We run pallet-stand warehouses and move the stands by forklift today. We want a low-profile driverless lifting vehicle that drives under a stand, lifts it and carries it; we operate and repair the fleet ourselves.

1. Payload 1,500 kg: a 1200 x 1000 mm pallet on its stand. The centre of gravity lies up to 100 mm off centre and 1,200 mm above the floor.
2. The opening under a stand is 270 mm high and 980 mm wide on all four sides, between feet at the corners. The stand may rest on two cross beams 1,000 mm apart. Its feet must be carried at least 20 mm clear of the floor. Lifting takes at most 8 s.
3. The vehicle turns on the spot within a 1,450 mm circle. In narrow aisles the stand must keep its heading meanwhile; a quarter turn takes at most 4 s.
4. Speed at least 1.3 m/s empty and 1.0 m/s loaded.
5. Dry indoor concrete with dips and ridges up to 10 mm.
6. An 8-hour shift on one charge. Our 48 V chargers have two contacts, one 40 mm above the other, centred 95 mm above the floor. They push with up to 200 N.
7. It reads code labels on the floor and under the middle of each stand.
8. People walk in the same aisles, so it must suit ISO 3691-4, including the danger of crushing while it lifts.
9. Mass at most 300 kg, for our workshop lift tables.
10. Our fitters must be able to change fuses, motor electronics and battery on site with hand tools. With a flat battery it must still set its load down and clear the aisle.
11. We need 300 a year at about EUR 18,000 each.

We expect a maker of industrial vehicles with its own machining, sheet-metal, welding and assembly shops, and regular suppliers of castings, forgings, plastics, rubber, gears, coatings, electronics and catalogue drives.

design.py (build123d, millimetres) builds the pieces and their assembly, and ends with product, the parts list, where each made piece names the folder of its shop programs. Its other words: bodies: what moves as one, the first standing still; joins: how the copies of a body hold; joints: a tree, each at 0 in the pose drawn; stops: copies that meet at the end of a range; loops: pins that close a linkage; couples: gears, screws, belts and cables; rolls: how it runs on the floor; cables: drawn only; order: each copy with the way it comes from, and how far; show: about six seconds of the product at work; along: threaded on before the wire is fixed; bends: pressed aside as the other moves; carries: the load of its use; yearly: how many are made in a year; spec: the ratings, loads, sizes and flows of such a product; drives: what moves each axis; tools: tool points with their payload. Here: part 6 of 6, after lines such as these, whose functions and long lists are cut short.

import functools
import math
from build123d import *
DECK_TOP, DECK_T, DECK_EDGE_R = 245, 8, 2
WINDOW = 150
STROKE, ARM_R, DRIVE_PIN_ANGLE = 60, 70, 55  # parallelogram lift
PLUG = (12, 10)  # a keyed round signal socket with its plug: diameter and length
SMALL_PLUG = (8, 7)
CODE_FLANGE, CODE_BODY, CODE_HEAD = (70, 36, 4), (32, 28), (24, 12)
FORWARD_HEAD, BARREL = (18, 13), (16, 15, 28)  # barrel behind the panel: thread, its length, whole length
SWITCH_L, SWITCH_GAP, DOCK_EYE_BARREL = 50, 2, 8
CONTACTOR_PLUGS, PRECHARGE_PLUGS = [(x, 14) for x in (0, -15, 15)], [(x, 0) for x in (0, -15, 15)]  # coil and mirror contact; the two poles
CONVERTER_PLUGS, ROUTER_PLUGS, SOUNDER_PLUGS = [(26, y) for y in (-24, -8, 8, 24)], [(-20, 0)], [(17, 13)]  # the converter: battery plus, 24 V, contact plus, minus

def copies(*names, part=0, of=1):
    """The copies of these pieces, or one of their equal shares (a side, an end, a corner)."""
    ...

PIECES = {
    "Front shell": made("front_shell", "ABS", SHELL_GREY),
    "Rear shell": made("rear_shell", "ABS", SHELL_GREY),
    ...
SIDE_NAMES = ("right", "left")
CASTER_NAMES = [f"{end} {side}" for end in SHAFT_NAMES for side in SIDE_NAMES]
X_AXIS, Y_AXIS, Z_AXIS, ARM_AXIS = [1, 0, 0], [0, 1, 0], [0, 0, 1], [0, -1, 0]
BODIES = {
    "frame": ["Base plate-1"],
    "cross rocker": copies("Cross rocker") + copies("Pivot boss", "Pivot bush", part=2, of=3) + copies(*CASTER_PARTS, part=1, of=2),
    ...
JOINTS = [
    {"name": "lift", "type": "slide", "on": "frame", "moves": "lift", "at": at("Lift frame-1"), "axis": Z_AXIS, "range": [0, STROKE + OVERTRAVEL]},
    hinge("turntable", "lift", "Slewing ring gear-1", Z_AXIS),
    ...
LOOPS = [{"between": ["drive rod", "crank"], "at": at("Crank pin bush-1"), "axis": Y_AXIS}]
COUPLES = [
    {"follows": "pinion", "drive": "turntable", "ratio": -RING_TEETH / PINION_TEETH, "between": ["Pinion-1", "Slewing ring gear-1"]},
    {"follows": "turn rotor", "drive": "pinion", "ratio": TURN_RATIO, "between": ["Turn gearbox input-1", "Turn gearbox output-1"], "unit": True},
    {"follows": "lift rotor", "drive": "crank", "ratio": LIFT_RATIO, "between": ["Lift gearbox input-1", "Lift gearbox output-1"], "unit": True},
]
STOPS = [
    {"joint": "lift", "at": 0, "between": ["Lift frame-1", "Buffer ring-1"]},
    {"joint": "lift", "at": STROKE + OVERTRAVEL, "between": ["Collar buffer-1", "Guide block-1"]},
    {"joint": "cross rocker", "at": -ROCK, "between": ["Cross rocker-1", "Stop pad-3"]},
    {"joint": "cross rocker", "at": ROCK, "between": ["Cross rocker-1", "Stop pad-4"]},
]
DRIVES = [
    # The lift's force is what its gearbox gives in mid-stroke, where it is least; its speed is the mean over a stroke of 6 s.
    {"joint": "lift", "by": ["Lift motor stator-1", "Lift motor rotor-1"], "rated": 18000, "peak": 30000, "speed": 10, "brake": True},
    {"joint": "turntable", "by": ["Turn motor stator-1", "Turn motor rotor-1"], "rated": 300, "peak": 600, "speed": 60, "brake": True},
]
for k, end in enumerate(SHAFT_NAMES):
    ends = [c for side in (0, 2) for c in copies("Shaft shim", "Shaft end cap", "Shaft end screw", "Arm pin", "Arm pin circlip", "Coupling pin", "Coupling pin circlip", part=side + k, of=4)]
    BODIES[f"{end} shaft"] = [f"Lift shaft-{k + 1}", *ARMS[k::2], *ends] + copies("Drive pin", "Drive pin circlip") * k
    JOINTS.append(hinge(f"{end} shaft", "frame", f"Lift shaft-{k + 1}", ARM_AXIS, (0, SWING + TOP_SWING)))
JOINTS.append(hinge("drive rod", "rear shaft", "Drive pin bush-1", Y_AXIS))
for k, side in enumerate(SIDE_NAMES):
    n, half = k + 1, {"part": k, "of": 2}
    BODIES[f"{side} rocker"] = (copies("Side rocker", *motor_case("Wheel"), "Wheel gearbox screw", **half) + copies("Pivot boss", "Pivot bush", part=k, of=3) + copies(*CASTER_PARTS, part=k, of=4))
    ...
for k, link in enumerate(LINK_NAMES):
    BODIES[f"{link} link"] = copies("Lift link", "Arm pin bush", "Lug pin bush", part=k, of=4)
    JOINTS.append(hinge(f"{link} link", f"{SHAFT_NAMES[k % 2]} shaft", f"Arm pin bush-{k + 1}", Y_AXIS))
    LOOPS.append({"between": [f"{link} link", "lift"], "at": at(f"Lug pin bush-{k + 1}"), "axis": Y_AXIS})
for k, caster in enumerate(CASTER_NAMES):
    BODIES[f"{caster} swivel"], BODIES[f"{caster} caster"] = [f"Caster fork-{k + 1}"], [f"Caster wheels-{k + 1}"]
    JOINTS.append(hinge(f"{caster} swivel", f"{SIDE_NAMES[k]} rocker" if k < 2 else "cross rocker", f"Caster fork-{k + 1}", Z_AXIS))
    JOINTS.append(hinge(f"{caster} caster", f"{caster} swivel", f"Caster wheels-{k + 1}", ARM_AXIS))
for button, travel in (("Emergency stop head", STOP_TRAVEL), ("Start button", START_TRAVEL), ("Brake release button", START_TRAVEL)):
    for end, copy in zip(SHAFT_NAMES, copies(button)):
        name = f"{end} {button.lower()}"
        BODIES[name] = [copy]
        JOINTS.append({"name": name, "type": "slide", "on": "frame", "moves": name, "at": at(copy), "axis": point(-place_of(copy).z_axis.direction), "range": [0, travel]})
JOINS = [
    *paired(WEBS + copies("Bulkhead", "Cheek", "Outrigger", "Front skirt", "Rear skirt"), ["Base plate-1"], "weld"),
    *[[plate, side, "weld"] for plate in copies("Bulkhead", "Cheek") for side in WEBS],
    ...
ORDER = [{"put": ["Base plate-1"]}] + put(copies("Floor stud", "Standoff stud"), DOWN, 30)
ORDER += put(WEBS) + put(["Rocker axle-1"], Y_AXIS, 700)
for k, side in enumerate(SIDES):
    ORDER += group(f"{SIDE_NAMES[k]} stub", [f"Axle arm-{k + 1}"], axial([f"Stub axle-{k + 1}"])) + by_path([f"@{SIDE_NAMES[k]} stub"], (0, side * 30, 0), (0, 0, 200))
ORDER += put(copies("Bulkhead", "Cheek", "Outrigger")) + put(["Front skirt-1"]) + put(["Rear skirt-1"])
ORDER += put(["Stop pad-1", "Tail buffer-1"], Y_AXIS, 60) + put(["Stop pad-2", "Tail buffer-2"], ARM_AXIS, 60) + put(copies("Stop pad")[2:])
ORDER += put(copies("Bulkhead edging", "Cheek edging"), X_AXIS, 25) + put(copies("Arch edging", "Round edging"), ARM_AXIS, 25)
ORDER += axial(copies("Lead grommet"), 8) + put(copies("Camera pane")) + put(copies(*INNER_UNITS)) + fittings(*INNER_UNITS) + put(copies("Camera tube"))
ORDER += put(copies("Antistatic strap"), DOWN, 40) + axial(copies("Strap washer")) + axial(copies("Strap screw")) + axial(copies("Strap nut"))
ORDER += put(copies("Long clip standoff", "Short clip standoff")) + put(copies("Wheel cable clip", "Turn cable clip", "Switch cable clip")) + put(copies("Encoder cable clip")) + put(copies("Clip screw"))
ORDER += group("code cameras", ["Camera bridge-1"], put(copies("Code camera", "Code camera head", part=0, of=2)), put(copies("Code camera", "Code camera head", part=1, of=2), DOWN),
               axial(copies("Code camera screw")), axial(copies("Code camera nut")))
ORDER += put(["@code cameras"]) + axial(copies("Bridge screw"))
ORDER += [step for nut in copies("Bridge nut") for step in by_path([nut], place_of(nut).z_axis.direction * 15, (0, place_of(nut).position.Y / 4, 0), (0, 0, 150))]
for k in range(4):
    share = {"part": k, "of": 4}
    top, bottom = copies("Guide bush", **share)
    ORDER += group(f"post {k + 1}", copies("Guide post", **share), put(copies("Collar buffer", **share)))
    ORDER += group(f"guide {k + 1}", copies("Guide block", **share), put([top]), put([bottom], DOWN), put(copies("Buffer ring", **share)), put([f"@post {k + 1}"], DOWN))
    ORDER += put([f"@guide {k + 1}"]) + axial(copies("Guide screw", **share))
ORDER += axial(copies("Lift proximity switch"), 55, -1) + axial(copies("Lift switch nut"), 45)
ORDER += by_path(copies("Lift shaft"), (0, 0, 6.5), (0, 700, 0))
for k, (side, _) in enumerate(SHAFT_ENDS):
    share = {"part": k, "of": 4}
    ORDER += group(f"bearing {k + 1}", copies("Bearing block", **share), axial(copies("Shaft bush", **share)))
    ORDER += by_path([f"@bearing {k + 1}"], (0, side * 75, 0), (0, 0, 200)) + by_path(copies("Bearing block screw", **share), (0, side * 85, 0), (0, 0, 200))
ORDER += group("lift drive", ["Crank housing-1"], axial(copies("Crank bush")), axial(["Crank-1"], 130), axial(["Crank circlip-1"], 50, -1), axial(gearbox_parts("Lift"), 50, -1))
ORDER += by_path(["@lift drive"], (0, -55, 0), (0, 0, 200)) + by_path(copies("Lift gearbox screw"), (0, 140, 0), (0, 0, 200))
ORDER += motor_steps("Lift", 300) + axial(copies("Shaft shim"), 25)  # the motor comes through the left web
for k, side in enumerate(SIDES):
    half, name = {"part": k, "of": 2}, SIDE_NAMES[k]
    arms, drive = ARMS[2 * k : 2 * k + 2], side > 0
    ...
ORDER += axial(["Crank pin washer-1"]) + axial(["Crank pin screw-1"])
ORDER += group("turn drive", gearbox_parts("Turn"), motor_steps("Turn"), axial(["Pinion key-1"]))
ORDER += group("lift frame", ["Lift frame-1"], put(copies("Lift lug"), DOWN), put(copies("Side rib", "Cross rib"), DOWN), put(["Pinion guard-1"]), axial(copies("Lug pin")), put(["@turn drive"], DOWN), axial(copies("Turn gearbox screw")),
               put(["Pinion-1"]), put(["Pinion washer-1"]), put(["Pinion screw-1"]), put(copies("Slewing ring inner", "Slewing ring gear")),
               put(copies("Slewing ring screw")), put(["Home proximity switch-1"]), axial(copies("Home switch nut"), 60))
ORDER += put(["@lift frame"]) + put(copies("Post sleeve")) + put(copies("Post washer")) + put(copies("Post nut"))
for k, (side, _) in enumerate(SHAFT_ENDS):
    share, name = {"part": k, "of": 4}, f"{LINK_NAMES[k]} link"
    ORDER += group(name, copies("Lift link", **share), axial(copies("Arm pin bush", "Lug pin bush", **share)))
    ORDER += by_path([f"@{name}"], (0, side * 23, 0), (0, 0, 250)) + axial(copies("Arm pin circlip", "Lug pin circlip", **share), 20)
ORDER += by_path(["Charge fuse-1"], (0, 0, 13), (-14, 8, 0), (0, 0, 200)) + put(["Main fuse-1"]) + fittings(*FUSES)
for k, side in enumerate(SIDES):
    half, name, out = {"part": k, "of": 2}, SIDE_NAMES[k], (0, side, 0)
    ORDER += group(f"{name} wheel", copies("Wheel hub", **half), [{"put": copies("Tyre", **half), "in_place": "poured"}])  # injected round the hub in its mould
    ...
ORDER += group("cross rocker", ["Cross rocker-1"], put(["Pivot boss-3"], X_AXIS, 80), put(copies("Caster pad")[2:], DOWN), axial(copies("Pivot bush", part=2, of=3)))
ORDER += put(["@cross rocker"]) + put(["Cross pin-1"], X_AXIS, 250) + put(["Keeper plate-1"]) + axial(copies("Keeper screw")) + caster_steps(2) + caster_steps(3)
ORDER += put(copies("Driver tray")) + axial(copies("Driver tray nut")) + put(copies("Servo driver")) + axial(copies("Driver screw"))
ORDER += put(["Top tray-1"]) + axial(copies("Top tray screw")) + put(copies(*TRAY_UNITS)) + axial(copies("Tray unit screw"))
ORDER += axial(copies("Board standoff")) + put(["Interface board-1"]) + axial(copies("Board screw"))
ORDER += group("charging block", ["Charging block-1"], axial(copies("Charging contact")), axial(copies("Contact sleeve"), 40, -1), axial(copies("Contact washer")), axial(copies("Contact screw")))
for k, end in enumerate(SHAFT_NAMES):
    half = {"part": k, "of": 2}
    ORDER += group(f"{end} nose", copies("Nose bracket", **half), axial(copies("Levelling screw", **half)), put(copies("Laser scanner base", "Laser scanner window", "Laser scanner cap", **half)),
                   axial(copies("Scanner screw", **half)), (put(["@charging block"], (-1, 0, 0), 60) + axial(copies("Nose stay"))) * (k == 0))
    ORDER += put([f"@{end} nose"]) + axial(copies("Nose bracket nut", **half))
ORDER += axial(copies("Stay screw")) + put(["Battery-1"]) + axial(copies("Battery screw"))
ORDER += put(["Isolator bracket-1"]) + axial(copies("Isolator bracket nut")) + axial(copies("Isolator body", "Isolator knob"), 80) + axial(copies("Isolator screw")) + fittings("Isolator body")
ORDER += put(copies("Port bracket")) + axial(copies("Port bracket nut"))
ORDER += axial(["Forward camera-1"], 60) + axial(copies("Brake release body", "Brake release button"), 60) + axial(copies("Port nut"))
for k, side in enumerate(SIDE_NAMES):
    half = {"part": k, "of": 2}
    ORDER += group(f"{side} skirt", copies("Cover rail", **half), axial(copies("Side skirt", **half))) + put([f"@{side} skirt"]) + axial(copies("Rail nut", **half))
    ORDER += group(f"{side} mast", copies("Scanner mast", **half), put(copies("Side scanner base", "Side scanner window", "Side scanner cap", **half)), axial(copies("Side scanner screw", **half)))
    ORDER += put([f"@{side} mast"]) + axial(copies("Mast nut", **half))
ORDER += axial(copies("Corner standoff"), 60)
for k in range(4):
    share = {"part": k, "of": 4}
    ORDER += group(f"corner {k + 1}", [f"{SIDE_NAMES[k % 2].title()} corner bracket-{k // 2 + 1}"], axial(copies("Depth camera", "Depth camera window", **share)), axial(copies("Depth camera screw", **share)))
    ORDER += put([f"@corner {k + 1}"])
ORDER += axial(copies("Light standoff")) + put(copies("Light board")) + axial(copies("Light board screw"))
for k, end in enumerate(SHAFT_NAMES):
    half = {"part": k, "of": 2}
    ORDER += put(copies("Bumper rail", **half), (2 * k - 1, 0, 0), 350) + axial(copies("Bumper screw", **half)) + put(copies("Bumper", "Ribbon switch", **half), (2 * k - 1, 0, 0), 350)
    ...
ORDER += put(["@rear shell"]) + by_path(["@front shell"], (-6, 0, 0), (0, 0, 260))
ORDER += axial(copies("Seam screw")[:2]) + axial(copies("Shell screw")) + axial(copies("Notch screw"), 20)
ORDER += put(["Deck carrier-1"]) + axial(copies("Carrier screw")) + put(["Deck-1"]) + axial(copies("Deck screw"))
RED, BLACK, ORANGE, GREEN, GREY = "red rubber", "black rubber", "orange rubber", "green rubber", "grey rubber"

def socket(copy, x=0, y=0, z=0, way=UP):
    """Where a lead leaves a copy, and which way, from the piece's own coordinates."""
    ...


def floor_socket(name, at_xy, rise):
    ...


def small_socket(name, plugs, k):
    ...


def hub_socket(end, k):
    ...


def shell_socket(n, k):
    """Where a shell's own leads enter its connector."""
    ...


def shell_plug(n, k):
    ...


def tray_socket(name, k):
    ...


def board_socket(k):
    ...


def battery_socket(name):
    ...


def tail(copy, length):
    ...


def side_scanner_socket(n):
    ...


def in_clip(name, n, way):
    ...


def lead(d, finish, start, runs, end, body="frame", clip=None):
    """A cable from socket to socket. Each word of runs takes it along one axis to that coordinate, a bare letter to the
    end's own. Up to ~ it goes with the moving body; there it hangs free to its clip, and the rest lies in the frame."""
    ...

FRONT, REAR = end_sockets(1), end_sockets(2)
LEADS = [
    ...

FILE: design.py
    (3, GREY, tray_socket("Safety controller", 5), "X355 Z34 Y X120 Z98 X", small_socket("Main contactor", CONTACTOR_PLUGS, 0)),
    (3, GREY, tray_socket("Safety controller", 4), "X360 Z58 X115 Z98 Y X", small_socket("Precharge module", PRECHARGE_PLUGS, 0)),
    # Proximity switches.
    (3, BLACK, tail("Lift proximity switch-1", SWITCH_L + SMALL_PLUG[1]), "Z34 Y-95 X355 Z90 Y Z", board_socket(3)),
    (3, BLACK, tail("Lift proximity switch-2", SWITCH_L + SMALL_PLUG[1]), "Y-110 Z122 X260 Y-35 Z162 X365 Y Z", board_socket(4)),
    (3, BLACK, tail("Home proximity switch-1", SWITCH_L + SMALL_PLUG[1]), "Z54 ~ Y-160 X375 Z170 Y Z", board_socket(5), "lift", in_clip("Switch cable clip", 1, ARM_AXIS)),
    # Trunks to the hubs: data from the computer, 24 V and safe signals from the safety controller.
    (5, GREY, hub_socket("Front", 14), "Z122 Y190 X-75 Y270 Z X295 Y", tray_socket("Computer", 7)),
    (5, GREY, hub_socket("Front", 12), "X-590 Y-180 X-505 Y-225 Z38 Y X-50 Y-100 X350 Y-150 Z Y", tray_socket("Safety controller", 2)),
    (5, GREY, hub_socket("Rear", 14), "Z114 Y180 X470 Z166 X Z Y", tray_socket("Computer", 1)),
    (5, GREY, hub_socket("Rear", 12), "Z82 X480 Y-70 X350 Y Z", tray_socket("Safety controller", 6)),
    # Sensors in the middle.
    (3, BLACK, socket("Code camera-1", 0, CODE_BODY[0] / 2 + SMALL_PLUG[1], CODE_BODY[1] / 2, Y_AXIS), "Y50 X110 Z114 X215 Y25 Z138 X260 Z178 X365 Y Z", tray_socket("Computer", 2)),
    (3, BLACK, socket("Code camera-2", 0, CODE_BODY[0] / 2 + SMALL_PLUG[1], CODE_BODY[1] / 2, Y_AXIS), "X90 Y55 Z114 X220 Y30 X255 Z174 X365 Y Z", tray_socket("Computer", 3)),
    (4, BLACK, side_scanner_socket(1), "Y330 X280 Y250 X480 Z130 X Y", hub_socket("Rear", 13)),
    (4, BLACK, side_scanner_socket(2), "Y-275 X275 Y-180 Z X340 Y-135 X Y", hub_socket("Rear", 5)),
    # In the shells, and from their connectors.
    (4, GREY, FRONT["stop"], "Z166 X-490 Y X-450 Z", shell_socket(1, 1)),
    (3, GREY, FRONT["start"], "Z166 Y-190 X-485 Y X-455 Z", shell_socket(1, 2)),
    (3, GREY, FRONT["on and off"], "Y-130 Z162 X-520 Y-195 X-495 Y X-460 Z", shell_socket(1, 3)),
    (2.5, BLACK, tail("Docking sensor-1", DOCK_EYE_BARREL), "Y-125 X-575 Y-185 X-498 Y X-467 Z", shell_socket(1, 4)),
    (3, BLACK, tail("Front pinch strip-1", 0), "Z162 Y395 X-470 Y270 X-515 Y-190 X-490 Y X-465 Z", shell_socket(1, 5)),
    (3, BLACK, tail("Front pinch strip-2", 0), "Z X Y", shell_socket(1, 0)),
    (3, BLACK, tail("Rear pinch strip-1", 0), "Z X Y", shell_socket(2, 5)),
    (3, BLACK, tail("Rear pinch strip-2", 0), "Z X Y", shell_socket(2, 0)),
    (4, GREY, REAR["stop"], "Z166 X490 Y X450 Z", shell_socket(2, 1)),
    (3, GREY, REAR["start"], "Z166 X485 Y X455 Z", shell_socket(2, 2)),
    (5, GREY, shell_plug(1, 0), "Z142 X-470 Y-265 X-505 Y45 X-580 Z X Y", hub_socket("Front", 5)),
    (3, GREY, shell_plug(1, 1), "Z Y-340 X", battery_socket("on and off")),
    (5, GREY, shell_plug(2, 0), "Z170 Y220 X460 Z134 X495 Y120 Z X Y", hub_socket("Rear", 8)),
    # Contact end.
    (5, GREY, FRONT["scanner"], "Y Z118 X-500 Z X", hub_socket("Front", 6)),
    (3, BLACK, FRONT["first camera"], "Y195 X-560 Y160 Z X Y", hub_socket("Front", 9)),
    (3, BLACK, FRONT["second camera"], "Y-215 X Y", hub_socket("Front", 10)),
    (3, GREY, FRONT["first light"], "Z114 X-500 Y200 Z138 X-550 Y X", hub_socket("Front", 4)),
    (3, GREY, FRONT["second light"], "Z118 X-500 Y-220 X-555 Y5 Z82 X Y", hub_socket("Front", 0)),
    (3, GREY, FRONT["bumper"], "X-585 Z82 Y X", hub_socket("Front", 11)),
    (3, BLACK, tail("Forward camera-1", BARREL[2]), "Y-40 Z86 X Y", hub_socket("Front", 2)),
    (3, GREY, tail("Brake release body-1", BARREL[2]), "X-560 Y145 Z Y X", hub_socket("Front", 8)),
    (3, GREY, small_socket("Sounder", SOUNDER_PLUGS, 0), "Z118 Y-160 Z82 X-580 Y85 X Y", hub_socket("Front", 7)),
    (3, GREY, small_socket("Charge contactor", CONTACTOR_PLUGS, 0), "Z102 X Y", hub_socket("Front", 3)),
    # Far end.
    (5, GREY, REAR["scanner"], "X490 Y Z90 X", hub_socket("Rear", 6)),
    (3, BLACK, REAR["first camera"], "Y X", hub_socket("Rear", 0)),
    (3, BLACK, REAR["second camera"], "Y X", hub_socket("Rear", 4)),
    (3, GREY, REAR["first light"], "Z118 X495 Y-265 X Y", hub_socket("Rear", 10)),
    (3, GREY, REAR["second light"], "Z126 X495 Y125 Z X Y", hub_socket("Rear", 9)),
    (3, GREY, REAR["bumper"], "X595 Z X", hub_socket("Rear", 2)),
    (5, GREY, floor_socket("Router", ROUTER_PLUGS[0], PLUG[1]), "Z90 X480 Y X", hub_socket("Rear", 7)),
]
CABLES = [lead(*words) for words in LEADS]

# The load's centre lies within 100 of the window's and at most 1200 over the floor. With the deck raised the drivers ramp at 0.5 m/s2 and stop at 1.0; the brakes
# alone give 1.1, which tips the frame about its side pivots with 1900 N m against 2400 N m that hold it down.
PAYLOAD = 1500

product = {
    "name": "Low-profile under-ride lifting AMR, 1500 kg",
    "yearly": 300,
    "pieces": PIECES,
    "bodies": BODIES,
    "joins": JOINS,
    "joints": JOINTS,
    "stops": STOPS,
    "bends": [list(pair) for pair in zip(copies("Tail buffer"), copies("Side rocker"))],
    "loops": LOOPS,
    "couples": COUPLES,
    "drives": DRIVES,
    "tools": [{"on": "Deck-1", "at": [0, WINDOW / 2, DECK_TOP], "payload_kg": PAYLOAD}],  # the load is centred over the window and spread over the deck
    "rolls": {"along": [-1, 0, 0], "wheels": [[f"{side} wheel", f"Tyre-{k + 1}"] for k, side in enumerate(SIDE_NAMES)] + [[f"{caster} caster", f"Caster wheels-{k + 1}"] for k, caster in enumerate(CASTER_NAMES)]},
    "cables": CABLES,
    "order": ORDER,
    "show": [
        {"light": True, "seconds": 0.5},
        {"move": {"roll": 600}, "seconds": 1.5},
        {"move": {"lift": STROKE}, "seconds": 1.5},
        {"move": {"turntable": 180}, "seconds": 2},
        {"move": {"roll": 0}, "seconds": 1.5},
        {"move": {"lift": 0}, "seconds": 1},
    ],
    "carries": [{"on": ["Deck-1"], "newtons": round(PAYLOAD * 9.81)}],
    "spec": {"size": [1277, 877, DECK_TOP], "grams": 250000, "volts": 48, "watts": 220, "run_hours": 8},
}
